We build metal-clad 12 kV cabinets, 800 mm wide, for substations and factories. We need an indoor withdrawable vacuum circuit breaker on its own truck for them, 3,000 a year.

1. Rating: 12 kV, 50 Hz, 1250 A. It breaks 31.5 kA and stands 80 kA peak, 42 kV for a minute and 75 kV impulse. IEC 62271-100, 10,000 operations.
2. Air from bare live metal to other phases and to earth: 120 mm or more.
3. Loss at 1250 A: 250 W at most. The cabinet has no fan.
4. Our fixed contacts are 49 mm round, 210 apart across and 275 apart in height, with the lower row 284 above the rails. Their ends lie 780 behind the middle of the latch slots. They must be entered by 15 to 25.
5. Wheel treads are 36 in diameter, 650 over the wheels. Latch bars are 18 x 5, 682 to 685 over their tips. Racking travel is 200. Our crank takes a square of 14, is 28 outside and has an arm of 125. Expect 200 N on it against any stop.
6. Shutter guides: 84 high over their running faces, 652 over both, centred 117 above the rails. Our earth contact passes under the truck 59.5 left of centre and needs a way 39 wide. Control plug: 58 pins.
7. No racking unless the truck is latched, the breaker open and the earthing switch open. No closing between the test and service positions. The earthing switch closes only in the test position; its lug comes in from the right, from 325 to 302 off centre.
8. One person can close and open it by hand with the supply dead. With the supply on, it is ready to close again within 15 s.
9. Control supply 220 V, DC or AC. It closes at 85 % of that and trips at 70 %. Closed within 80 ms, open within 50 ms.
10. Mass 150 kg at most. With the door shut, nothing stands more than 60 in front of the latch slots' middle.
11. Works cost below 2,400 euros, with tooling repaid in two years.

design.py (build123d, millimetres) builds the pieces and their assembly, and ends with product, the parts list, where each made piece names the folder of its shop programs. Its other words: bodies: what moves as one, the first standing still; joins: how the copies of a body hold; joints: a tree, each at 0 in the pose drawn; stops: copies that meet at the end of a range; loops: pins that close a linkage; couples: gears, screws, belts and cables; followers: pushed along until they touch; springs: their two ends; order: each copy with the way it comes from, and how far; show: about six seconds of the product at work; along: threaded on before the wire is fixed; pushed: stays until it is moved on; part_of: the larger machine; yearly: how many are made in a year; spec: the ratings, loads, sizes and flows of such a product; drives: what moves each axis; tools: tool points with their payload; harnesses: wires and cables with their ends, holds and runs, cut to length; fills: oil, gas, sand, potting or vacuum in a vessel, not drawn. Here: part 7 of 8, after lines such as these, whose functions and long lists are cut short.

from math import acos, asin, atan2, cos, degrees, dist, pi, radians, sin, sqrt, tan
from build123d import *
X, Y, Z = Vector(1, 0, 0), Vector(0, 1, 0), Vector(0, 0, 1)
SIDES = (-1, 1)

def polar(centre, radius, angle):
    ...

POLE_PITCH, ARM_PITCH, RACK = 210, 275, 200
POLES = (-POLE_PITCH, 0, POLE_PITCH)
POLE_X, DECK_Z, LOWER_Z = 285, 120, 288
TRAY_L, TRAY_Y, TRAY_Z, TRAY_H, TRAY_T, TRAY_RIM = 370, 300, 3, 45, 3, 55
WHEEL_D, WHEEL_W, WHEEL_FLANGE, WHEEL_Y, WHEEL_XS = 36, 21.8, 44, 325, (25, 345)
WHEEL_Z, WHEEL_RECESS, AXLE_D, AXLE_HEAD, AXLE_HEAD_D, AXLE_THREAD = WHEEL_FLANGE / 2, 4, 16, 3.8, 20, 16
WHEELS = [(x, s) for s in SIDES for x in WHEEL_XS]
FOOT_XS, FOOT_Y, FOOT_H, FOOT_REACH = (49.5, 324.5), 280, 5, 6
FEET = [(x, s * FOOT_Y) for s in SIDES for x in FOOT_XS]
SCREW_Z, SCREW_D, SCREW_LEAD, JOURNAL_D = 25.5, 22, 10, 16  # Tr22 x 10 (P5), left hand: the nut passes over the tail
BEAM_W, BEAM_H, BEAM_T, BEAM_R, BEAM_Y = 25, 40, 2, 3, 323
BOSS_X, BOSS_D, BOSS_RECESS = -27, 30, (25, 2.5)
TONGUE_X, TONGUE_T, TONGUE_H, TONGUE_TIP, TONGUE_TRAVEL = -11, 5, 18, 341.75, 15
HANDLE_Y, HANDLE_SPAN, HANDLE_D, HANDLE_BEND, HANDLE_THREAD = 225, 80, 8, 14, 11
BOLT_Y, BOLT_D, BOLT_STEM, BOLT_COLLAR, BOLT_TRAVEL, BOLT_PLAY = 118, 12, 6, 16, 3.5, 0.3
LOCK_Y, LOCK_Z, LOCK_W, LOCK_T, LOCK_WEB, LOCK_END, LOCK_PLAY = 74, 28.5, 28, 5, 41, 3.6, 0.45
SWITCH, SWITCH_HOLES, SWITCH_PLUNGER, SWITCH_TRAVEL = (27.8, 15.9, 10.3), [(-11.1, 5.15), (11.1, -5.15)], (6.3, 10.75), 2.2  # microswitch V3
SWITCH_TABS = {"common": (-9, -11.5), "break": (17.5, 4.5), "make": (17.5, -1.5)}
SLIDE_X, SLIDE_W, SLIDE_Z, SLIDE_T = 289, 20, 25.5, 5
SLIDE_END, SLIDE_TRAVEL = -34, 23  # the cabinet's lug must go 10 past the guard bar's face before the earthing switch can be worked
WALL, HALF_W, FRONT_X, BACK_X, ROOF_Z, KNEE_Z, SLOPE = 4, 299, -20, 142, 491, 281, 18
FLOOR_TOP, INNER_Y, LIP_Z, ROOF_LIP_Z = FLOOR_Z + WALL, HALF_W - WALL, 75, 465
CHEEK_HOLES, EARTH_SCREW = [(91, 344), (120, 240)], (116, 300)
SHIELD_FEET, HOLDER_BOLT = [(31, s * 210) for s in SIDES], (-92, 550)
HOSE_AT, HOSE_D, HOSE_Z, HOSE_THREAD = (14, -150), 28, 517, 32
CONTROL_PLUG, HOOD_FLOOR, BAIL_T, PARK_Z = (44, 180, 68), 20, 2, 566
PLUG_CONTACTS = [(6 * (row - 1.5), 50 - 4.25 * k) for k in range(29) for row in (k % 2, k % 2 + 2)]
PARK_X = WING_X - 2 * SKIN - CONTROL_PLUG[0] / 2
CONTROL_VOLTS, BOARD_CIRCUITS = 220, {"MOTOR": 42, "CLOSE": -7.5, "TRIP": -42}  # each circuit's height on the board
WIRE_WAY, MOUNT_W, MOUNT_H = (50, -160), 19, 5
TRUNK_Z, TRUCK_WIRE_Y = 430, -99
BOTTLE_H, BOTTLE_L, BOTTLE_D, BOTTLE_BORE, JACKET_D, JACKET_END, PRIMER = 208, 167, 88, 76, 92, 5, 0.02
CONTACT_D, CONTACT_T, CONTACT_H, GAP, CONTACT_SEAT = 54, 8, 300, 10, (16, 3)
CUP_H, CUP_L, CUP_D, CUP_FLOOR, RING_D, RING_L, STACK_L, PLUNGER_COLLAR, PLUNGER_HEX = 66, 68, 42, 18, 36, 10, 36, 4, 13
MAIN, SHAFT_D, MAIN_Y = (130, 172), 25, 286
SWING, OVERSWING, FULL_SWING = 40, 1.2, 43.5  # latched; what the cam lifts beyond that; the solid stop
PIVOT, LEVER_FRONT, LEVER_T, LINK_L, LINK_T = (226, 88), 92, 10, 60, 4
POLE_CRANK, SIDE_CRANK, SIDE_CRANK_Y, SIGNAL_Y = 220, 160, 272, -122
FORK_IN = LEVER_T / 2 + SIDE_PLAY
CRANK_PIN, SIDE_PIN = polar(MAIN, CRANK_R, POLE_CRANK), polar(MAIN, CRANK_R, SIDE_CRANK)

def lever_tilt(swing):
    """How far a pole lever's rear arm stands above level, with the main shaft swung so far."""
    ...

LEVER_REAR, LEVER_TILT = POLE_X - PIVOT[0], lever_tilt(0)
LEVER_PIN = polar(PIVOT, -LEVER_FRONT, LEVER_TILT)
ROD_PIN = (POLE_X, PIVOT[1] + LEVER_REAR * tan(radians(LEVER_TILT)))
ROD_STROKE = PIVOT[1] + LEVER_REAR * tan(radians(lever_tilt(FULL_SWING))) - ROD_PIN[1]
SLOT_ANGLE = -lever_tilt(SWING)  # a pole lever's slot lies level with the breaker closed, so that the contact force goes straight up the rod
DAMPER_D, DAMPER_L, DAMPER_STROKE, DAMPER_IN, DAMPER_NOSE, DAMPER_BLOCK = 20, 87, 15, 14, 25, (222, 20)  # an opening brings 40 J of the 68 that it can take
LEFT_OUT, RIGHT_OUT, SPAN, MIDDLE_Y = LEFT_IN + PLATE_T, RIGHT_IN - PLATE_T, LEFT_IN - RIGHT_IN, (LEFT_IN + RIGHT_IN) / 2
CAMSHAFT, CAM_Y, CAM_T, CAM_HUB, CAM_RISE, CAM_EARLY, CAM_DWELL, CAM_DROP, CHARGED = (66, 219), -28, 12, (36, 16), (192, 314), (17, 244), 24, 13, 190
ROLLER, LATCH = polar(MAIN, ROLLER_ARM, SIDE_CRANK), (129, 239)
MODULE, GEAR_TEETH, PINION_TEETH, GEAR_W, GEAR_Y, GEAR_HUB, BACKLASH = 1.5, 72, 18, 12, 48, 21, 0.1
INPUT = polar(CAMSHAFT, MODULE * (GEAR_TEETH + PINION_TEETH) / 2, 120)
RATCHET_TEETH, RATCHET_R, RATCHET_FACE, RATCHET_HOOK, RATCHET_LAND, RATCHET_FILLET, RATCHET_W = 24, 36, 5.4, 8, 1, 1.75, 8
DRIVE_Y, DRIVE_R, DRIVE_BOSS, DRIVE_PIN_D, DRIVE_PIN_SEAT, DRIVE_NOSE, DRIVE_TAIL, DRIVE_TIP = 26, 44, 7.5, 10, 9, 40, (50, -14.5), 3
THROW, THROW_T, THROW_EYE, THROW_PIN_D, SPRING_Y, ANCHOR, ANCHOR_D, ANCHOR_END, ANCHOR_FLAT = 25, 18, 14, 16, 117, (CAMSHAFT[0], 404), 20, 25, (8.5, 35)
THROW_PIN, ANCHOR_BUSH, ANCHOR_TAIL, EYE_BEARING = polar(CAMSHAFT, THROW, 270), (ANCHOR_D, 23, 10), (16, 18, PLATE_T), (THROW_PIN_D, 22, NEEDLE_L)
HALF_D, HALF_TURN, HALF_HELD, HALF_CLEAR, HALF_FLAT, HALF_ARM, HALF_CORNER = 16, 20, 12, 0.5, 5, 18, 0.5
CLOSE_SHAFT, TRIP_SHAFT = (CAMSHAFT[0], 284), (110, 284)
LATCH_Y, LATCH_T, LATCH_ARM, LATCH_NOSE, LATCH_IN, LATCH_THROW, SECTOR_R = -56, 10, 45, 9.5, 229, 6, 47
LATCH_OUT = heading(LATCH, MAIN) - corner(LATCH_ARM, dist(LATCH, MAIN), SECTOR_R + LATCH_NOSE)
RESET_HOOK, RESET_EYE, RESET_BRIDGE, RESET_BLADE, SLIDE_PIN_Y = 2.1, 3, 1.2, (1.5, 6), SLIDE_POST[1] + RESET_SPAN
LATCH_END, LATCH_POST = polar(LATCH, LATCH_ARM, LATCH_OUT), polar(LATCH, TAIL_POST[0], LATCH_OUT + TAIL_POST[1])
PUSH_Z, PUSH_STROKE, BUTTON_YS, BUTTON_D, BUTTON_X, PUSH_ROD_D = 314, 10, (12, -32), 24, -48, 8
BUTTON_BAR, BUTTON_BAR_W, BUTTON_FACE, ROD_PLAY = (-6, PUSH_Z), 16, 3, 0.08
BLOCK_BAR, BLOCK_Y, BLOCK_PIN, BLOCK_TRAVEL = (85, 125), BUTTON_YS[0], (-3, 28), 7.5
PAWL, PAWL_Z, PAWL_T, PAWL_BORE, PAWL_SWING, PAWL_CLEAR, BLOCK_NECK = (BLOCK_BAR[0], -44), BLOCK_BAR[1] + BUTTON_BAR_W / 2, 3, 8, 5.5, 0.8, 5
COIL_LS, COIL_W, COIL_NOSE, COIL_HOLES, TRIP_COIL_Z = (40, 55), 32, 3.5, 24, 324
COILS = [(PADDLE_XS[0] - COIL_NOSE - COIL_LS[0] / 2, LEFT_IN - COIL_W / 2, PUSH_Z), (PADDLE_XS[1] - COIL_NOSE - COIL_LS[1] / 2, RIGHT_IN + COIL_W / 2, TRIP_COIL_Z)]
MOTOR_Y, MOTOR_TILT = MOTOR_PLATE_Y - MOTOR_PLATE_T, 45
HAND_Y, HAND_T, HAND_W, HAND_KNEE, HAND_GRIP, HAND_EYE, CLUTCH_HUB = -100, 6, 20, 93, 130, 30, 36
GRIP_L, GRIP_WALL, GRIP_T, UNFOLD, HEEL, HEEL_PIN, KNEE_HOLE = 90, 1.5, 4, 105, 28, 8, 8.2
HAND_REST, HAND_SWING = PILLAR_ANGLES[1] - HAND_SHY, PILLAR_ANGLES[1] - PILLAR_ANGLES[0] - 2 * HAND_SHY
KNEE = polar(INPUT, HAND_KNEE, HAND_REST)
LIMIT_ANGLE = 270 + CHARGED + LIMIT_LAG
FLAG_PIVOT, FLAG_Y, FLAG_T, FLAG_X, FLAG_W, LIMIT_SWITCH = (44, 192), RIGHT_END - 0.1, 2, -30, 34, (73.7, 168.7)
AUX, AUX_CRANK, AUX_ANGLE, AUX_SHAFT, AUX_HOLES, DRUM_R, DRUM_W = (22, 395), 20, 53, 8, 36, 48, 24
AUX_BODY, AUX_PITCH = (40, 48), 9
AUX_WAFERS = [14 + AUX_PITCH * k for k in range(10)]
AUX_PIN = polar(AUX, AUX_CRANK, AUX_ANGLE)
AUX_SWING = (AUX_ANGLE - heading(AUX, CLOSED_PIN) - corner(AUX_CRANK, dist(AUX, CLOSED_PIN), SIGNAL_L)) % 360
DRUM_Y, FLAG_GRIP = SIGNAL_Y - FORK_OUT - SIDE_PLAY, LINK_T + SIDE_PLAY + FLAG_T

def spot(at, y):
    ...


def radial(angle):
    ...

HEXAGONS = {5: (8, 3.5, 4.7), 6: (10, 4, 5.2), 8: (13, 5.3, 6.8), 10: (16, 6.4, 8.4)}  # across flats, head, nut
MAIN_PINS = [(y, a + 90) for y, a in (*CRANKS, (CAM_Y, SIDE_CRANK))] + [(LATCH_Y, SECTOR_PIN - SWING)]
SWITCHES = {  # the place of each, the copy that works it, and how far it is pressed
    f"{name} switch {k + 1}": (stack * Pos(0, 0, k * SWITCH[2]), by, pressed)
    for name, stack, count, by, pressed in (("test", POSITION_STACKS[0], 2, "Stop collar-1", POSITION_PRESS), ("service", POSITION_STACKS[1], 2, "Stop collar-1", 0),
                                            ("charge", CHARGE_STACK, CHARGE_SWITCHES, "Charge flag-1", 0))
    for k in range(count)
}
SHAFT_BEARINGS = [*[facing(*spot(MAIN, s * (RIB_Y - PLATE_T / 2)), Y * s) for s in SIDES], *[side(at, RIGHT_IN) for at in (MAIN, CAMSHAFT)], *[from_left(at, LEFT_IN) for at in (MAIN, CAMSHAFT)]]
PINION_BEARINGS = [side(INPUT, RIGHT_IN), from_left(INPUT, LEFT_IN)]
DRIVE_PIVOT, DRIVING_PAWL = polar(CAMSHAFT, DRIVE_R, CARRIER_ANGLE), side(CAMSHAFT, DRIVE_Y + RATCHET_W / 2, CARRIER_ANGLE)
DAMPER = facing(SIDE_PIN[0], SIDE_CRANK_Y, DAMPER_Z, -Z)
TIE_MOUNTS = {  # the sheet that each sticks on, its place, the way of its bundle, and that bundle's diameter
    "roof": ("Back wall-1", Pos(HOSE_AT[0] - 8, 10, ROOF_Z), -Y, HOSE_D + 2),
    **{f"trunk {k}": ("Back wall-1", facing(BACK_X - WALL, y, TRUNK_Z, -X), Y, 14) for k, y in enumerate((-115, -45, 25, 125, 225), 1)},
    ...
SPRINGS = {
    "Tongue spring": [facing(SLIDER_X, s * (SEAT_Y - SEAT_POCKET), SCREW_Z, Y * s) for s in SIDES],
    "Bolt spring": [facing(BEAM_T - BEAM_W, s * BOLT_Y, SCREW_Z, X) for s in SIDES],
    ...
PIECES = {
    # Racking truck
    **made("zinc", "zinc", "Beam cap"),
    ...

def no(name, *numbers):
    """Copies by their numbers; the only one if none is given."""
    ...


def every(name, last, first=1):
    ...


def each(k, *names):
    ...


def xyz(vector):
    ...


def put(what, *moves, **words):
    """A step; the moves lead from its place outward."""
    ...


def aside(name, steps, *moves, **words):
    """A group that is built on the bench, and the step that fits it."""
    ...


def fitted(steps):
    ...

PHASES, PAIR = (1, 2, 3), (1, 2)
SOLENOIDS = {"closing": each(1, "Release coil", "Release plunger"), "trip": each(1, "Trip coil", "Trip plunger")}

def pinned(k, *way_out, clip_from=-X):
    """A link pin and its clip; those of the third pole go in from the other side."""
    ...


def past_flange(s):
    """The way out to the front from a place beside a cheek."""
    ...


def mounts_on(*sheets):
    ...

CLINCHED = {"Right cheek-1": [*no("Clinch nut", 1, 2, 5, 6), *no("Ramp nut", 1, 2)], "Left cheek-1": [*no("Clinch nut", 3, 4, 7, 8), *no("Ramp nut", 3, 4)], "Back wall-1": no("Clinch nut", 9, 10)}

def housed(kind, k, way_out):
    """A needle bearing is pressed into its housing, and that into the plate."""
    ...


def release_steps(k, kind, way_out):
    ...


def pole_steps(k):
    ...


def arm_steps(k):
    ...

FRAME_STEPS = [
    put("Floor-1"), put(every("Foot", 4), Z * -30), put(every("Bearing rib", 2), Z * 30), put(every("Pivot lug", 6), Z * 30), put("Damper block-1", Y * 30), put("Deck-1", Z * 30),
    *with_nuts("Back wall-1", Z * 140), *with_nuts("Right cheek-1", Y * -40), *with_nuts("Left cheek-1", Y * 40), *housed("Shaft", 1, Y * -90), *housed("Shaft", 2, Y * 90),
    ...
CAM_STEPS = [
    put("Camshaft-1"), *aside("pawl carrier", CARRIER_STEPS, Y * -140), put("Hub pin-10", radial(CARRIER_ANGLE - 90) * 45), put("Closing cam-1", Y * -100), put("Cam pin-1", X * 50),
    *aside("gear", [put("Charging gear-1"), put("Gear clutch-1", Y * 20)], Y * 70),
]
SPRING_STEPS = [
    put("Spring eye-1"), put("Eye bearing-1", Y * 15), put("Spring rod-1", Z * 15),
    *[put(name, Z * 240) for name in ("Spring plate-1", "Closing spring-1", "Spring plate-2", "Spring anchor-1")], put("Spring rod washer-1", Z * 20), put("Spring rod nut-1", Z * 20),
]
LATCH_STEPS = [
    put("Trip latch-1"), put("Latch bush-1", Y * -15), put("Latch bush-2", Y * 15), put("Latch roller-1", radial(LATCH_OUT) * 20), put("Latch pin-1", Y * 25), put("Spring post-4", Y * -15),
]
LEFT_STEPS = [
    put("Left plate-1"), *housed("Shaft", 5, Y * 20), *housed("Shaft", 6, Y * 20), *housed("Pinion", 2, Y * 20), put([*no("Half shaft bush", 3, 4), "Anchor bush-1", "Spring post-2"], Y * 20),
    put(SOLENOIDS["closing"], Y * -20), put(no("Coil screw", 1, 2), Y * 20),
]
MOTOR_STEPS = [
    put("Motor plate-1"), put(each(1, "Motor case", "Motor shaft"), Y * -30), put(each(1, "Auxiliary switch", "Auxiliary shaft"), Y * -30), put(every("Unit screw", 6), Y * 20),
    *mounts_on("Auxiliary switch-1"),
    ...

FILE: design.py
MECHANISM_STEPS = [
    put("Right plate-1"), *housed("Shaft", 3, Y * -20), *housed("Shaft", 4, Y * -20), *housed("Pinion", 1, Y * -20),
    put([*no("Half shaft bush", 1, 2), "Anchor tail bush-1", "Spring post-1"], Y * -20), put("Spring post-3", Y * 20),
    put([*every("Tie bar", 2), "Guide bar-1"], Y * 20), put(every("Plate screw", 3), Y * -25),
    put(each(1, "Counter", "Counter shaft"), Y * 35), put(every("Counter screw", 2), Y * -20),
    *release_steps(1, "Closing", -X), put("Blocking pin-1", X * 20), *release_steps(2, "Trip", radial(180 - HALF_HELD)),
    put("Reset arm-1", Z * 20), put(SOLENOIDS["trip"], X * -10, Z * 40, Y * 150), put(no("Coil screw", 3, 4), Y * -20),
    *aside("latch", LATCH_STEPS, Z * -10, X * 80), put("Latch axle-1", Y * 40), put("Latch spacer-1", Y * 110), put("Latch spring-1", Z * -15, X * -150),
    *aside("backstop", [put("Backstop housing-1"), put("Roller clutch-2", Y * 20)], Y * 150), put(every("Backstop screw", 2), Y * -25),
    put("Pawl lifter-1", Y * 40), *aside("camshaft", CAM_STEPS, Y * 200), put("Pinion shaft-1", Y * 200), *aside("left plate", LEFT_STEPS, Y * 80), put(no("Plate screw", 4, 5, 6), Y * 25),
    put(every("Half shaft clip", 4), Z * 20), put("Reset arm-2", radial(90 - HALF_HELD) * 20), put("Reset spring-1", Y * -15), put("Trip spring-1", Y * 15),
    *[step for k, kind in enumerate(("Closing", "Trip"), 1)
      for step in aside(f"button {k}", [put(f"{kind} button-1"), put(f"{kind} rod-1", X * 30), put(f"Button spring-{k}", X * 150)], X * -130)], put(every("Rod clip", 2), Z * 15),
    put("Spring crank-1", Y * 25), put("Hub pin-9", X * -45),
    *aside("closing spring", SPRING_STEPS, Y * 150), put("Anchor clip-1", Z * 20), put("Crank pin clip-1", X * -20),
    put("Flag post-1", Y * -15), *aside("charge flag", [put("Flag sleeve-1"), put("Charge flag-1", Y * 15)], Y * -30), put("Post clip-2", X * -10),
    put("Limit cam-1", Y * -25), put("Collar pin-2", radial(LIMIT_ANGLE + 90) * 40), put("Switch carrier-1", Z * -20), *[put(every(f"Carrier {name}", 2), Y * -20) for name in ("washer", "screw")],
    put("Switch pad-1", Y * -20), *[put(each(k, "Microswitch", "Microswitch plunger"), Y * -40) for k in (5, 6, 7)], put(every("Stack screw", 2), Y * -45),
    *mounts_on("Right plate-1"), put(every("Motor pillar", 3), Y * -15),
    *aside("hand lever", [put("Lever hub-1"), put("Hand lever-1", Y * -15), put("Heel pin-1", Y * -15), put("Roller clutch-1", Y * 20)], Y * -70),
    *aside("motor", MOTOR_STEPS, Y * -70), put("Coupling pin-1", X * -70), put("Flag hub pin-1", X * -20), put(every("Pillar washer", 3), Y * -20), put(every("Pillar screw", 3), Y * -20),
    *aside("roller lever", [put("Roller lever-1"), put("Cam roller-1", Z * 30), put("Roller pin-1", Y * 35), put("Pin clip-10", X * -16)], Z * -5, X * 110), put("Latch sector-1", X * 90),
    put("Shaft spacer-1", X * 60),
]
PAWL_STEPS = [put("Pawl bar-1"), put("Blocking pawl-1", Z * 10), put("Pawl pin-1", Z * 20), put(no("Spring post", 6, 7), Z * 15), put("Reset spring-3", Z * 30)]
LINKAGE_STEPS = [
    put(no("Crank", 1, 3), X * -200), put("Crank-2", Z * -12, X * -200), put("Crank-6", Z * -30, Y * -6, X * -200),
    *[step for k, s in enumerate(SIDES, 1)
      for step in aside(f"outer crank {k}", [put(f"Crank-{k + 3}"), put(f"Stop pin-{k}", Y * (s * 55)), *[put("Spring thimble-1", Y * 45)] * (s < 0)], Y * (s * 9), X * -50, Y * (s * -29), X * -120)],
    put("Main shaft-1", Y * -600),  # the shaft lines the mechanism up; only then is that shimmed and bolted down
    put("Tie shim-2", Z * 30), put(every("Floor bolt", 2), Z * -25), *[put(every(f"Back {name}", 2), X * 28) for name in ("washer", "lock washer", "bolt")],
    *[put(f"Hub pin-{k}", radial(a) * 42, *((Z * -6, Y * (-20 if y > 0 else 20), X * -200) if k < 6 else ())) for k, (y, a) in enumerate(MAIN_PINS, 1)],
    put(every("Toggle link", 6), X * -40), *[step for k in range(4, 10) for step in pinned(k, X * -170)],
    put("Signal pin-1", Y * -22, X * -130), put("Pin clip-11", X * -16), put("Opening spring-1", X * -60),
    *aside("pawl bar", PAWL_STEPS, X * -130), put("Plate screw-7", Y * 25, X * -130), put("Plate screw-8", Y * -50, X * -130),
    put("Button spring-3", Z * 25, X * -130), put("Blocking rod-1", Z * -240), put("Rod clip-3", X * -120),
]
BEAM_STEPS = [
    put("Beam-1"), put("Beam boss-1", X * -30), put("Apron-1", X * -50), put("Thrust bush-1", X * -50), put("Thrust bush-2", X * 20),
    *[step for k, s in enumerate(SIDES, 1) for step in (
        put(f"Spring seat-{k}", Y * (s * 220)), put(f"Crank gate-{k}", Y * (s * 95), X * -50), put(f"Gate guide-{k}", X * -15), put(f"Gate screw-{k}", X * -20),
        put(f"Bolt spring-{k}", X * 30), put(f"Locking bolt-{k}", X * 35), put(f"Bolt clip-{k}", Z * -10, X * -40),
        put(f"Tongue spring-{k}", Y * (s * 190)), put(f"Tongue slider-{k}", Y * (s * 160)), put(f"Tongue-{k}", Y * (s * 205)),
        put(f"Handle-{k}", X * -20), put(no("Handle screw", 2 * k - 1, 2 * k), X * 25), put(f"Beam cap-{k}", Y * (s * 40)), put(f"Beam screw-{k}", X * -15))],
    put("Lead screw-1", X * 50), put("Crank spigot-1", X * -40), put("Spigot pin-1", Z * -35),
]
SLIDE_TILT = 4
TRUCK_STEPS = [
    put("Tray-1"), *[put(name, Z * 50) for name in each(1, "Limit plate", "Slide rib", "Lock rib", "Nut yoke")], put("Tail bush-1", X * 15),
    put(["Rail stud-1", *every("Earth bar stud", 3)], Z * -25), put("Earth bar-1", Z * 50), put(every("Earth bar washer", 3), Z * 50), put(every("Earth bar nut", 3), Z * 50),
    put("Racking nut-1", Z * 50), put(every("Flange screw", 2), X * -20),
    *[step for k, (x, s) in enumerate(WHEELS, 1) for step in (
        *aside(f"wheel {k}", [put(f"Wheel-{k}"), put(f"Wheel bush-{k}", Y * (s * -20)), put(f"Axle-{k}", Y * (s * 45)), put(f"Axle washer-{k}", Y * (s * -20))], Y * (s * 20)),
        put(f"Axle lock washer-{k}", Y * (s * -70)), put(f"Axle nut-{k}", Y * (s * -70)))],
    put("Rail spacer-1", Z * 50), put("Switch rail-1", Z * 50), put("Rail stud nut-1", Z * 50), put("Rail bolt-1", X * 20), put("Rail nut-1", X * -15, Z * 40),
    *aside("earthing slide", [put("Earthing slide-1"), put("Spring post-5", Z * 15), put("Slide post-1", Z * -15), put("Post clip-1", X * -10), put("Reset spring-2", Z * 30)],
           Y.rotate(Axis.X, SLIDE_TILT) * 85, Z * 50, turn={"at": [SLIDE_X, TRAY_T / 2 - TRAY_Y, SLIDE_Z + SLIDE_T / 2], "axis": xyz(X), "angle": SLIDE_TILT}),
    put("Post screw-1", Z * -15), *mounts_on("Tray-1"),
    *[put(each(k, "Microswitch", "Microswitch plunger"), Z * 40) for k in range(1, 5)], put(every("Switch screw", 4), Z * 40),
    put(every("Guard spacer", 2), Y * -20), put("Guard bar-1", Y * -20), put(every("Guard washer", 2), Y * -20), put(every("Guard screw", 2), Y * -25),
    put(every("Guard nut", 2), Y * 12, X * -15, Y * 50, Z * 40),
    put("Lock spring-1", Z * 50), *aside("lock plate", [put("Lock plate-1"), put("Lock finger-1", Z * 10)], Z * 40), put("Lock stop-1", Z * 50), put("Post screw-2", Z * -15),
    *[put(f"{name}-{k}", X * (s * 15)) for k, s in enumerate(SIDES, 1) for name in ("Lock pivot", "Pivot screw")],
    *[put(f"Pivot nut-{k}", X * (s * -8), Y * 30, Z * 40) for k, s in enumerate(SIDES, 1)],
    put("Stop collar-1", Y * 5, Z * 50), *aside("beam", BEAM_STEPS, X * -410), put("Collar pin-1", Z * 45),
]
ORDER = [
    *FRAME_STEPS,
    put("Tie shim-1", Z * 30, X * -120), *aside("mechanism", MECHANISM_STEPS, X * -35, Z * 20, X * -200),
    *LINKAGE_STEPS,
    *[step for k in PHASES for step in aside(f"pole {k}", pole_steps(k), Z * 60)], put(every("Pole washer", 12), Z * -70), put(every("Pole bolt", 12), Z * -90),
    put(every("Wipe pin", 3), Y * 32, X * 30, Y * -32, Z * 5.5, X * 80), *[put(every(f"Wipe {name}", 3), Y * -16, Z * -50) for name in ("washer", "nut")],  # the wipe is set before the truck goes on
    put(every("Arm sleeve", 6), X * 25), *[step for k in range(1, 7) for step in aside(f"arm {k}", arm_steps(k), X * 180)], put(every("Arm washer", 6), X * 190), put(every("Arm bolt", 6), X * 230),
    *aside("truck", TRUCK_STEPS, Z * -40),
    *[step for k, (x, y) in enumerate(FEET, 1)
      for step in aside(f"truck bolt {k}", [put(f"Truck bolt-{k}"), put(f"Truck washer-{k}", Z * 25)], Z * -19, Y * (-y / FOOT_Y * FOOT_REACH), Z * -45)],
    *[step for k, (s, hand) in enumerate(zip(SIDES, ("Right", "Left")), 1) for step in (
        put(f"Shutter ramp-{k}", Y * (s * 30)), put(f"Hole plug-{k}", Y * (s * 15)), put(f"{hand} wing-1", Y * (s * 30)),
        *[put(no(name, 2 * k - 1, 2 * k), Y * (s * 30)) for name in ("Ramp washer", "Ramp lock washer", "Ramp bolt", "Wing washer", "Wing lock washer", "Wing fixing screw")])],
    put("Top shield-1", Z * 170), put(every("Roof screw", 2), Z * 15), put("Hose elbow-1", Z * 20), put("Elbow nut-1", Z * -25),
    put("Plug holder-1", X * -20), put(every("Shield bolt", 5), X * -20), *[put(every(f"Shield {name}", 5), X * 15) for name in ("washer", "lock washer", "nut")], put("Control plug-1", Z * 90),
    put("Earth nut-2", Y * 15, Z * -85, *past_flange(-1)),
    *aside("cover", [put("Front cover-1"), put(every("Cover spacer", 4), X * 20)], X * -40), put(every("Cover washer", 4), X * -10), put(every("Cover screw", 4), X * -30),
    *aside("lever handle", [put("Lever handle-1"), put("Lever grip-1", Z * 95)], X * -30), put("Knee washer-1", Y * -10), put("Knee bolt-1", Y * -30), put("Knee nut-1", Y * 20),
]


# ================================================================ What moves, and what holds

MOVING = {
    "beam": [*each(1, "Beam", "Beam boss", "Apron"), *[c for k in PAIR for c in each(k, "Beam cap", "Beam screw", "Gate guide", "Gate screw", "Thrust bush", "Spring seat", "Tongue spring", "Bolt spring")]],
    **{f"locking bolt {k}": each(k, "Locking bolt", "Bolt clip") for k in PAIR},
    **{f"tongue {k}": [*each(k, "Tongue", "Tongue slider", "Handle", "Crank gate"), *no("Handle screw", 2 * k - 1, 2 * k)] for k in PAIR},
    "racking screw": each(1, "Lead screw", "Crank spigot", "Spigot pin", "Stop collar", "Collar pin"),
    **{f"wheel {k}": each(k, "Wheel", "Wheel bush") for k in range(1, 5)},
    "lock plate": [*each(1, "Lock plate", "Lock finger"), *[c for k in PAIR for c in each(k, "Lock pivot", "Pivot screw", "Pivot nut")]],
    "earthing slide": ["Earthing slide-1", "Spring post-5"],
    **{name: no("Microswitch plunger", k) for k, name in enumerate(SWITCHES, 1)},
    "pinion": each(1, "Pinion shaft", "Coupling", "Coupling pin", "Freewheel", "Motor shaft"),  # the motor's shaft stands still while the freewheel is overrun
    "hand lever": each(1, "Hand lever", "Heel pin", "Knee washer", "Knee bolt", "Knee nut", "Lever hub", "Roller clutch"),
    "lever handle": each(1, "Lever handle", "Lever grip"),
    # While the driving pawl is lifted, the gear can run on ahead of the camshaft
    "camshaft": [*each(1, "Camshaft", "Closing cam", "Cam pin", "Charging gear", "Gear clutch", "Pawl carrier", "Driving pin", "Pawl spring", "Spring crank", "Crank pin clip", "Limit cam"),
                 *no("Hub pin", 9, 10), "Collar pin-2"],
    "driving pawl": no("Driving pawl"),
    "spring anchor": ["Spring anchor-1", "Anchor clip-1", "Spring plate-2"],
    "spring rod": each(1, "Spring eye", "Eye bearing", "Spring rod", "Spring rod washer", "Spring rod nut", "Spring plate", "Closing spring"),
    "charge flag": each(1, "Charge flag", "Flag sleeve"),
    "main shaft": [*each(1, "Main shaft", "Shaft spacer", "Spring thimble", "Roller lever", "Roller pin", "Latch sector", "Signal pin"), *every("Crank", 6), *every("Hub pin", 8), *every("Stop pin", 2),
                   *every("Link pin", 9, 7), *every("Pin clip", 11, 7)],
    "cam roller": no("Cam roller"),
    "damper": no("Damper rod"),
    "trip latch": ["Trip latch-1", "Latch pin-1", *every("Latch bush", 2), "Spring post-4"],
    "latch roller": no("Latch roller"),
    **{name: parts for k, kind in enumerate(("Closing", "Trip"), 1) for name, parts in (
        (f"{kind.lower()} release", [f"{kind} half shaft-1", *each(k, "Paddle", "Reset arm"), *no("Paddle screw", 2 * k - 1, 2 * k)]),
        (f"{kind.lower()} button", [*each(1, f"{kind} button", f"{kind} rod"), f"Rod clip-{k}"]),
        (f"{kind.lower()} coil", SOLENOIDS[kind.lower()][1:]))},
    "blocking rod": ["Blocking rod-1", "Rod clip-3"],
    "blocking pawl": ["Blocking pawl-1", "Spring post-7"],
    "signal link": no("Signal link"),
    "position flag": [*each(1, "Position flag", "Flag hub", "Flag pin", "Auxiliary shaft", "Counter shaft"), *every("Flag hub pin", 2), "Pin clip-12"],
    **{name: parts for k in PHASES for name, parts in (
        (f"toggle {k}", no("Toggle link", 2 * k - 1, 2 * k)),
        (f"lever {k}", [*each(k, "Pole lever", "Lever bush"), *each(3 + k, "Link pin", "Pin clip")]),
        (f"pull rod {k}", each(k, "Pull rod", "Spring cup", "Ring nut", "Rod insert", "Clevis", "Clevis nut", "Contact spring", "Wipe pin", "Wipe washer", "Wipe nut")),
        (f"contact {k}", each(k, "Moving stem", "Moving contact", "End shield", "Plunger", "Plunger washer", "Flexible link")))},  # the link's far end stays on its terminal
}
MOVING["closing release"].append("Blocking pin-1")
BODIES = {**MOVING, "breaker": [name for name in fitted(ORDER) if not any(name in body for body in MOVING.values())]}


def joined(how, one, *others):
    return [[other, one, how] for other in others]


JOINS = [
    *joined("weld", "Floor-1", "Right cheek-1", "Left cheek-1", "Deck-1", *every("Foot", 4), *every("Bearing rib", 2), *every("Pivot lug", 6)),
    *joined("weld", "Deck-1", "Right cheek-1", "Left cheek-1", "Back wall-1", *every("Pivot lug", 6)),
    *joined("weld", "Back wall-1", "Right cheek-1", "Left cheek-1", *every("Bearing rib", 2)),
    *joined("weld", "Bearing rib-2", "Damper block-1"),
    *joined("weld", "Front cover-1", *every("Cover spacer", 4)),
    *joined("weld", "Beam-1", "Beam boss-1", "Apron-1"),
    *joined("weld", "Tray-1", *each(1, "Limit plate", "Slide rib", "Lock rib", "Tail bush")),
    *joined("weld", "Nut yoke-1", "Slide rib-1", "Lock rib-1"),
    *joined("weld", "Lock plate-1", "Lock finger-1"),
    *joined("weld", "Lever hub-1", "Hand lever-1"),
    *joined("weld", "Flag hub-1", "Position flag-1"),
    *joined("weld", "Flag sleeve-1", "Charge flag-1"),
    *joined("press", "Tray-1", "Rail stud-1", *every("Earth bar stud", 3)),
    *[[nut, sheet, "press"] for sheet, nuts in CLINCHED.items() for nut in nuts],
    *joined("press", "Beam boss-1", *every("Thrust bush", 2)),
    *joined("press", "Lead screw-1", "Spigot pin-1", "Collar pin-1"),
    *joined("press", "Right plate-1", *no("Shaft housing", 3, 4), "Pinion housing-1", "Anchor tail bush-1", *no("Half shaft bush", 1, 2), *no("Spring post", 1, 3)),
    *joined("press", "Left plate-1", *no("Shaft housing", 5, 6), "Pinion housing-2", "Anchor bush-1", *no("Half shaft bush", 3, 4), "Spring post-2"),
    *[[*each(k, f"{kind} bearing", f"{kind} housing"), "press"] for kind, places in (("Shaft", SHAFT_BEARINGS), ("Pinion", PINION_BEARINGS)) for k, _ in enumerate(places, 1)],
    *joined("press", "Main shaft-1", *every("Hub pin", 8)),
    *joined("press", "Camshaft-1", *no("Hub pin", 9, 10), "Cam pin-1", "Collar pin-2"),
    *[[f"Hub pin-{k}", hub, "press"] for k, hub in enumerate((*every("Crank", 6), *each(1, "Roller lever", "Latch sector", "Spring crank", "Pawl carrier")), 1)],
    *joined("press", "Closing cam-1", "Cam pin-1"),
    *joined("press", "Closing half shaft-1", "Blocking pin-1"),
    *joined("press", "Trip latch-1", "Spring post-4", "Latch pin-1", *every("Latch bush", 2)),
    *joined("press", "Gear clutch-1", "Charging gear-1", "Camshaft-1"),
    *joined("press", "Pawl carrier-1", "Driving pin-1"),
    *joined("press", "Spring eye-1", "Eye bearing-1"),
    *joined("press", "Hand lever-1", "Heel pin-1"),
    *joined("press", "Earthing slide-1", "Spring post-5"),
    *joined("press", "Pawl bar-1", "Pawl pin-1", "Spring post-6"),
    *joined("press", "Blocking pawl-1", "Spring post-7"),
    *joined("press", "Lever hub-1", "Roller clutch-1"),
    *joined("press", "Lever handle-1", "Lever grip-1"),  # the grip is sold undersize and stretches over the bar
    *joined("press", "Backstop housing-1", "Roller clutch-2"),
    *joined("press", "Freewheel-1", "Coupling-1", "Motor shaft-1"),
    *joined("press", "Coupling pin-1", "Coupling-1", "Pinion shaft-1"),
    *joined("press", "Flag hub-1", *every("Flag hub pin", 2)),
    *[[*each(k, "Wheel bush", "Wheel"), "press"] for k in range(1, 5)],
    *[join for k, (kind, hand) in enumerate((("Closing", "Right"), ("Trip", "Left")), 1) for join in (
        [*each(k, "Shaft housing", "Bearing rib"), "press"], [f"Stop pin-{k}", f"Crank-{k + 3}", "press"], [f"Reset arm-{k}", f"{kind} half shaft-1", "press"],
        [*each(1, f"{kind} rod", f"{kind} button"), "press"], [f"Hole plug-{k}", f"{hand} cheek-1", "snap"])],
    ["Control plug-1", "Plug holder-1", "rests"],
    *[[f"Tie mount-{k}", sheet, "glue"] for k, (sheet, *_) in enumerate(TIE_MOUNTS.values(), 1)],
    *[join for k in PHASES for join in (
        [*each(k, "Lever bush", "Pole lever"), "press"],
        *[[*each(j, "End cap", "Envelope"), "braze"] for j in (k, k + 3)],
        *joined("braze", f"Centre flange-{k}", *no("Envelope", k, k + 3), f"Vapour shield-{k}"),
        *joined("braze", f"Fixed stem-{k}", *each(k + 3, "End cap", "End shield"), f"Fixed contact-{k}"),
        *joined("braze", f"Moving stem-{k}", *each(k, "End shield", "Moving contact")),
        [*each(k, "Bellows", "End cap"), "braze"],  # its upper end is brazed too, to the end shield on the moving stem
        [f"Getter-{k}", f"End shield-{k + 3}", "weld"], [*each(k, "Guide bush", "End cap"), "glue"],
        *[[f"Jacket-{k}", insert, "overmould"] for insert in (f"Centre flange-{k}", *no("Envelope", k, k + 3), *no("End cap", k, k + 3))],
        *[[f"Pole body-{k}", insert, "overmould"] for insert in (*each(k, "Jacket", "Guide bush", "Fixed stem", "Upper terminal", "Lower terminal"), *no("End cap", k, k + 3), *every("Foot insert", 4 * k, 4 * k - 3))],
        *[[f"Pull rod-{k}", insert, "overmould"] for insert in each(k, "Spring cup", "Rod insert")],
        *joined("glue", f"Pole body-{k}", *no("Arm sleeve", 2 * k - 1, 2 * k)))],
]


def joint(kind, name, on, at, axis, *limits, **words):
    return {"name": name, "type": kind, "on": on, "moves": name, "at": xyz(at), "axis": xyz(axis), **({"range": [round(v, 2) for v in limits]} if limits else {}), **words}


def stop(name, at, *between):
    return {"joint": name, "at": round(at, 2), "between": list(between)}


def follower(name, toward, *between):
    return {"joint": name, "between": list(between), "toward": toward}


def spring(name, k, length, start, end):
    place = SPRINGS[name][k - 1]
    return {"copy": f"{name}-{k}", "from": [start, xyz(place.position)], "to": [end, xyz((place * Pos(0, 0, length)).position)]}


RACK_TURN, LATCH_SWING, ANCHOR_SWING = 360 * RACK / SCREW_LEAD, LATCH_IN - LATCH_OUT, degrees(asin(THROW / dist(CAMSHAFT, ANCHOR))) + 0.1
RELEASES = list(zip(PAIR, ("closing", "trip")))

JOINTS = [
    joint("slide", "racking", "beam", (0, 0, SCREW_Z), X, 0, RACK, moves="breaker"),
    joint("hinge", "racking screw", "beam", (BOSS_X / 2, 0, SCREW_Z), X, 0, RACK_TURN),
    *[joint("slide", f"tongue {k}", "beam", (TONGUE_X, s * HANDLE_Y, SCREW_Z), Y * -s, 0, TONGUE_TRAVEL) for k, s in enumerate(SIDES, 1)],
    *[joint("slide", f"locking bolt {k}", "beam", (-BEAM_W / 2, s * BOLT_Y, SCREW_Z), X, 0, BOLT_TRAVEL) for k, s in enumerate(SIDES, 1)],
    *[joint("hinge", f"wheel {k}", "breaker", (x, s * (WHEEL_Y - WHEEL_W / 2), WHEEL_Z), Y) for k, (x, s) in enumerate(WHEELS, 1)],
    joint("hinge", "lock plate", "breaker", (TRAY_L / 2, LOCK_Y, LOCK_Z), X, 0, 9.5),
    joint("slide", "earthing slide", "breaker", (SLIDE_X, SLIDE_PIN_Y, SLIDE_Z + SLIDE_T / 2), Y, 0, SLIDE_TRAVEL),
    *[joint("slide", name, "breaker", (place * Pos(*SWITCH_PLUNGER, SWITCH[2] / 2)).position, -place.y_axis.direction, -pressed, SWITCH_TRAVEL - pressed)
      for name, (place, _, pressed) in SWITCHES.items()],
    # Up to CHARGED the camshaft waits for no other joint; once released it swings the main shaft itself
    joint("hinge", "camshaft", "breaker", spot(CAMSHAFT, MIDDLE_Y), Y, after={"main shaft": FULL_SWING, "closing button": PUSH_STROKE}),

    joint("hinge", "driving pawl", "camshaft", spot(DRIVE_PIVOT, DRIVE_Y + RATCHET_W / 2), Y, 0, 13),
    joint("hinge", "spring anchor", "breaker", spot(ANCHOR, MIDDLE_Y), Y, -ANCHOR_SWING, ANCHOR_SWING),
    joint("slide", "spring rod", "spring anchor", spot(ANCHOR, SPRING_Y), Z, 0, 2 * THROW),
    joint("hinge", "pinion", "breaker", spot(INPUT, MIDDLE_Y), Y),
    joint("hinge", "hand lever", "breaker", spot(INPUT, HAND_Y), Y, 0, HAND_SWING, holds_by="hand", after={"lever handle": UNFOLD}),  # each downward stroke turns the pinion through a roller clutch
    joint("hinge", "lever handle", "hand lever", spot(KNEE, HAND_Y - HAND_T), -Y, 0, UNFOLD, holds_by=["Knee washer-1", "Lever handle-1"]),
    joint("hinge", "charge flag", "breaker", spot(FLAG_PIVOT, FLAG_Y), Y, 0, 14),
    joint("hinge", "main shaft", "breaker", spot(MAIN, 0), -Y, 0, FULL_SWING),
    joint("hinge", "cam roller", "main shaft", spot(ROLLER, CAM_Y), Y),
    joint("slide", "damper", "breaker", DAMPER.position, -Z, DAMPER_IN - DAMPER_STROKE, DAMPER_IN),
    joint("hinge", "trip latch", "breaker", spot(LATCH, LATCH_Y), -Y, 0, LATCH_SWING),
    joint("hinge", "latch roller", "trip latch", spot(LATCH_END, LATCH_Y), Y),
    joint("hinge", "closing release", "breaker", spot(CLOSE_SHAFT, MIDDLE_Y), Y, 0, HALF_TURN),
    joint("hinge", "trip release", "breaker", spot(TRIP_SHAFT, MIDDLE_Y), Y, -HALF_HELD, HALF_TURN - HALF_HELD, after={"main shaft": SWING}),
    *[one for k, kind in RELEASES for one in (
        joint("slide", f"{kind} button", "breaker", spot(BUTTON_BAR, BUTTON_YS[k - 1]), X, 0, PUSH_STROKE),
        joint("slide", f"{kind} coil", "breaker", COILS[k - 1], X, 0, PUSH_STROKE))],
    joint("slide", "blocking rod", "breaker", spot(BLOCK_BAR, BLOCK_Y), -Z, 0, BLOCK_TRAVEL),
    joint("hinge", "blocking pawl", "breaker", (*PAWL, PAWL_Z + PAWL_T / 2), -Z, 0, PAWL_SWING),
    joint("hinge", "signal link", "main shaft", spot(SIDE_PIN, SIGNAL_Y - FORK_IN), Y, 0, FULL_SWING + 2),
    joint("hinge", "position flag", "breaker", spot(AUX, DRUM_Y), Y, 0, AUX_SWING + 8),
    *[one for k, y in zip(PHASES, POLES) for one in (
        joint("hinge", f"toggle {k}", "main shaft", spot(CRANK_PIN, y), Y, 0, 69),
        joint("hinge", f"lever {k}", "breaker", spot(PIVOT, y), -Y, 0, lever_tilt(FULL_SWING) - LEVER_TILT),
        joint("slide", f"pull rod {k}", "breaker", (POLE_X, y, DECK_Z + CUP_H), Z, 0, ROD_STROKE + 0.1),
        joint("slide", f"contact {k}", "breaker", (POLE_X, y, DECK_Z + BOTTLE_H), Z, 0, GAP))],
]

# ================================================================ Wiring
# Supplies. Main circuit: 12 kV, 1250 A from the cabinet's fixed contacts, through the tulips; it needs no cable.
# Control: three circuits of 220 V DC (or AC, with the board's wire links cut), fused at 6 A in the cabinet, come by the control plug and its hose to the control board. From there:
#   charging motor, 0.4 A; the break contact of charge switch 1 lies ahead of its bridge, which carries the winding's current when that opens;
#   closing coil, 1.5 A for 50 ms, through the anti-pumping relay, test switch 2 or service switch 2, charge switch 2 and a break contact of the auxiliary switch,
#     so that it gets current only while its release is free; the auxiliary switch breaks that current, and a make contact pulls the relay in;
#   trip coil, 1.5 A for 50 ms, through a make contact of the auxiliary switch.
# The auxiliary switch's seven free contacts, test switch 1, service switch 1, charge switch 3 and the earth core go straight to the plug.

CORE, SIGNAL_CORE = "1 mm2 grey 600 V", "0.75 mm2 grey"
HOSE_LOOP = [xyz((12 + 6 * sin(radians(a)), *polar((188, 567), 60, a))) for a in range(90, -91, -15)]  # parked below the top shield's edge
TRUCK_PLUG = [WIRE_WAY[0], -200, FLOOR_TOP + 12]
AUX_ROWS = {"series": AUX_WAFERS[:3], "open": AUX_WAFERS[3:7], "closed": AUX_WAFERS[7:]}
SUPPLY_ENDS = {f"{circuit}_{pole}": f"{circuit.lower()} block.{pin}" for circuit in BOARD_CIRCUITS for pin, pole in ((2, "N"), (3, "L"))}
SUPPLY_WIRES = [("MOTOR_SUPPLY", "charge switch 1 common.1") if net == "MOTOR_L" else (net, end) for net, end in SUPPLY_ENDS.items()]
POSITION_WIRES = [(f"{name.upper()}_{pole}", f"{name} switch 1 {end}.1") for name in ("test", "service") for pole, end in zip("AB", ("common", "make"))]
SIGNAL_WIRES = [
    *[(f"{row.upper()}_{k}{pole}", f"{row} {end}.{k}") for row in ("open", "closed") for k, _ in enumerate(AUX_ROWS[row], 1) for pole, end in zip("AB", ("above", "below"))],
    *[(net, f"truck.{k}") for k, (net, _) in enumerate(POSITION_WIRES, 1)],
    ("CHARGED_A", "charge switch 3 common.1"), ("CHARGED_B", "charge switch 3 make.1"),
]
PLUG_PINS = {str(k): [PARK_X + x, HOLDER_BOLT[0] + y, PARK_Z + HOOD_FLOOR] for k, (x, y) in enumerate(PLUG_CONTACTS[:1 + len(SUPPLY_WIRES + SIGNAL_WIRES)], 1)}


def tabs(switch, contact="make"):
    """The push-on terminals on a microswitch's common tab and on one of its contacts."""
    place, on = SWITCHES[switch][0], f"Microswitch-{list(SWITCHES).index(switch) + 1}"
    return {f"{switch} {name}": {"on": on, "by": by, "at": xyz((place * Pos(*SWITCH_TABS[name], SWITCH[2] / 2)).position), "out": xyz(place.y_axis.direction * (1 if name == "break" else -1))}
            for name, by in (("common", "spade 4.8"), (contact, "flag 4.8"))}


def ties_on(*sheets):
    return {name: {"tie": f"Tie mount-{k}", "at": xyz((place * Pos(0, 0, MOUNT_H + d / 2)).position), "along": xyz(way)}
            for k, (name, (sheet, place, way, d)) in enumerate(TIE_MOUNTS.items(), 1) if sheet in sheets}


def braided(*via):
    return {"via": list(via), "cover": "braid"}


TRUCK_HARNESS = {
    "name": "Truck wiring",
    "after": "Switch screw-4",
    "ends": {
        **tabs("test switch 1"), **tabs("test switch 2"), **tabs("service switch 1"), **tabs("service switch 2"),
        "plug": {"by": "Mini-Fit 2x3", "mates": "Control wiring.truck", "body": "breaker", "at": TRUCK_PLUG, "out": xyz(Y), "row": xyz(X), "after": "Control plug-1"},
    },
    "holds": {**ties_on("Tray-1"), "fork": {"at": [115, TRUCK_WIRE_Y, 16], "along": xyz(-X)}},
    "runs": [
        *[run for k, z in zip(PAIR, (19, 27)) for run in (
            [f"test switch {k} common", 70, [328, -78, z], "tray 1"], [f"test switch {k} make", 90, [342, -76, z], "tray 1"],
            [f"service switch {k} common", 65, [112, -72, z], "fork"], [f"service switch {k} make", 80, [127, -70, z], "fork"])],
        braided("tray 1", 116, "tray 2", 86, "fork", 31, "tray 3"),
        {"via": ["tray 3", 135, [55, -112, 22], [*WIRE_WAY, FLOOR_TOP + 4], "plug"], "cover": "sleeve"},
    ],
    "wires": [
        *[[net, end, f"plug.{k}", SIGNAL_CORE, 1] for k, (net, end) in enumerate(POSITION_WIRES, 1)],
        *[[net, start, f"service switch 2 {end}.1", CORE, 1.5] for net, pin, end in (("CLOSE_READY", 5, "common"), ("CLOSE_PLACED", 6, "make"))
          for start in (f"plug.{pin}", f"test switch 2 {end}.1")],
    ],
}
CONTROL_HARNESS = {
    "name": "Control wiring",
    "after": "Control plug-1",
    "ends": {
        "plug": {"on": "Control plug-1", "by": "solder", "at": [PARK_X, *PLUG_PINS[str(len(PLUG_PINS) // 2)][1:]], "out": xyz((Y + Z).normalized()), "row": xyz(X), "pins": PLUG_PINS},
        **{f"{circuit.lower()} block": {"board": "Control board-1", "ref": f"J{k}"} for k, circuit in enumerate(BOARD_CIRCUITS, 1)},
        **{f"{row} {end}": {"on": "Auxiliary switch-1", "by": "ferrule", "at": [AUX[0], MOTOR_Y - sum(wafers) / len(wafers), AUX[1] + s * AUX_BODY[1] / 2], "out": xyz(Z * s), "row": xyz(-Y),
                            "pitch": AUX_PITCH} for row, wafers in AUX_ROWS.items() for s, end in zip(SIDES, ("below", "above"))},
        "earth": {"on": "Earth nut-1", "by": "ring M5", "at": xyz(spot(EARTH_SCREW, HEXAGONS[5][2] - INNER_Y)), "out": xyz(Z), "row": xyz(Y)},
        "motor": {"on": "Motor case-1", "by": "lead", "at": xyz(spot(polar(INPUT, 28, 45), MOTOR_Y - 70)), "out": xyz(radial(45))},
        **{kind: {"on": SOLENOIDS[kind][0], "by": "lead", "at": xyz(Z * (COIL_W / 2 - 4.5) + COILS[k - 1]), "out": xyz(Z)} for k, kind in RELEASES},
        **tabs("charge switch 1", "break"), **tabs("charge switch 2"), **tabs("charge switch 3"),
        "truck": {"by": "Mini-Fit 2x3", "mates": "Truck wiring.plug", "body": "breaker", "at": TRUCK_PLUG, "out": xyz(-Y), "row": xyz(X)},
    },
    "holds": {
        "hood": {"by": "Control plug-1", "at": [PARK_X, HOLDER_BOLT[0] + CONTROL_PLUG[1] / 2 + 14, PARK_Z + CONTROL_PLUG[2] - 22], "along": xyz(Y)},
        "elbow": {"by": "Hose elbow-1", "at": [HOSE_AT[0], HOSE_AT[1] + 44, HOSE_Z], "along": xyz(-Y)},
        "fork": {"at": [55, -150, 455], "along": xyz(X)},
        "right": {"at": [78, -190, 455], "along": xyz(-Y)},
        **ties_on("Back wall-1", "Right cheek-1", "Floor-1", "Right plate-1", "Auxiliary switch-1"),
    },
    "runs": [
        ["plug", 90, "hood"],
        {"via": ["hood", 548, *HOSE_LOOP, "roof", 117, "elbow"], "cover": "conduit 22", "dressed": True},
        braided("elbow", 125, [*HOSE_AT, ROOF_Z], "fork", 49, "right", 80, "switch"),
        *[run for (row, wafers), above, below in zip(AUX_ROWS.items(), (85, 80, 105), (110, 100, 120)) for run in (
            ["right", above, [40, MOTOR_Y - wafers[1], 452], f"{row} above"], ["switch", below, [48, MOTOR_Y - wafers[1], 345], [34, MOTOR_Y - wafers[1], 335], f"{row} below"])],
        braided("right", 145, [62, -268, 440], "cheek 1", 141, "cheek 2", 131, "cheek 3", 72, "floor 1", 130, [66, -215, 67], "floor 2", 70, "plate"),
        ["cheek 1", 115, [85, -283, 350], "earth"], ["cheek 1", 135, [68, -250, 335], "motor"], ["floor 1", 40, "truck"],
        *[["plate", 60, f"charge switch {k} common"] for k in (1, 2, 3)], *[["plate", 75, f"charge switch {k} make"] for k in (2, 3)],
        ["plate", 124, [101, -87, 140], [106, -87, 180], [101, -86, 189], "charge switch 1 break"],
        braided("fork", 100, "trunk 1", 71, "trunk 2", 71, "trunk 3", 101, "trunk 4", 101, "trunk 5"),
        ["trunk 5", 75, "motor block"], ["trunk 5", 54, "board"], ["board", 56, "close block"], ["board", 92, "trip block"],
        ["trunk 2", 125, [90, -40, 398], "trip"], ["trunk 3", 150, [70, 34, 385], "closing"],
    ],
    "wires": [
        ["PE", "plug.1", "earth.1", "2.5 mm2 green-yellow"],
        *[[net, f"plug.{k}", end, CORE, 1.5] for k, (net, end) in enumerate(SUPPLY_WIRES, 2)],
        *[[net, f"plug.{k}", end, SIGNAL_CORE, 1] for k, (net, end) in enumerate(SIGNAL_WIRES, len(SUPPLY_WIRES) + 2)],
        ["MOTOR_L", "charge switch 1 break.1", SUPPLY_ENDS["MOTOR_L"], CORE, 0.4], ["MOTOR_FEED", "motor block.4", "motor.1", CORE, 0.4],
        ["MOTOR_RETURN", "motor.2", "motor block.1", CORE, 0.4],
        ["CLOSE_READY", "close block.5", "truck.5", CORE, 1.5], ["CLOSE_PLACED", "truck.6", "charge switch 2 common.1", CORE, 1.5],
        ["CLOSE_CHARGED", "charge switch 2 make.1", "series below.1", CORE, 1.5], ["CLOSE_COIL", "series above.1", "closing.1", CORE, 1.5], ["CLOSE_RETURN", "closing.2", "close block.1", CORE, 1.5],
        ["CLOSE_FEED", "close block.4", "series below.2", CORE, 0.01], ["CLOSE_HELD", "series above.2", "close block.6", CORE, 0.01],
        ["TRIP_FEED", "trip block.4", "series below.3", CORE, 1.5], ["TRIP_COIL", "series above.3", "trip.1", CORE, 1.5], ["TRIP_RETURN", "trip.2", "trip block.1", CORE, 1.5],
    ],
}

product = {
    "name": "Indoor withdrawable vacuum circuit breaker, 12 kV 1250 A",
    "yearly": 3000,
    "part_of": "metal-clad switchgear cabinet",
    "pieces": PIECES,
    "bodies": BODIES,
    "joins": JOINS,
    "joints": JOINTS,
    "stops": [
        stop("racking", 0, "Tray-1", "Beam-1"), stop("racking", RACK, "Limit plate-1", "Stop collar-1"),
        *[one for k in PAIR for one in (stop(f"tongue {k}", 0, f"Handle-{k}", "Beam-1"), stop(f"tongue {k}", TONGUE_TRAVEL, *each(k, "Tongue slider", "Spring seat")))],
        *[stop(f"locking bolt {k}", BOLT_TRAVEL, f"Bolt clip-{k}", "Beam-1") for k in PAIR],
        *[stop("earthing slide", at, "Earthing slide-1", "Slide post-1") for at in (0, SLIDE_TRAVEL)],
        stop("lock plate", 0, "Lock plate-1", "Lock stop-1"),
        stop("hand lever", 0, "Hand lever-1", "Motor pillar-2"), stop("hand lever", HAND_SWING, "Hand lever-1", "Motor pillar-1"),
        stop("lever handle", 0, "Lever grip-1", "Front cover-1"), stop("lever handle", UNFOLD, "Lever handle-1", "Heel pin-1"),
        *[stop("main shaft", at, "Stop pin-1", "Bearing rib-1") for at in (0, FULL_SWING)],
        *[one for k, kind in RELEASES for one in (
            stop(f"{kind} button", 0, f"Rod clip-{k}", "Guide bar-1"), stop(f"{kind} button", PUSH_STROKE, f"{kind.title()} button-1", "Guide bar-1"))],
        *[stop(f"contact {k}", GAP, *each(k, "Moving contact", "Fixed contact")) for k in PHASES],
    ],
    "loops": [
        {"between": ["spring rod", "camshaft"], "at": xyz(spot(THROW_PIN, SPRING_Y)), "axis": xyz(Y)},
        {"between": ["signal link", "position flag"], "at": xyz(spot(AUX_PIN, DRUM_Y)), "axis": xyz(Y)},
        *[one for k, y in zip(PHASES, POLES) for one in (
            {"between": [f"toggle {k}", f"lever {k}"], "at": xyz(spot(LEVER_PIN, y)), "axis": xyz(Y)},
            {"between": [f"lever {k}", f"pull rod {k}"], "at": xyz(spot(ROD_PIN, y)), "axis": xyz(Y), "type": "slot", "along": xyz(radial(LEVER_TILT + SLOT_ANGLE))})],
    ],
    "couples": [
        {"follows": "racking", "drive": "racking screw", "ratio": SCREW_LEAD / 360, "between": ["Racking nut-1", "Lead screw-1"], "left": True, "starts": 2},
        {"follows": "pinion", "drive": "camshaft", "ratio": -GEAR_TEETH / PINION_TEETH, "between": ["Pinion shaft-1", "Charging gear-1"]},
    ],
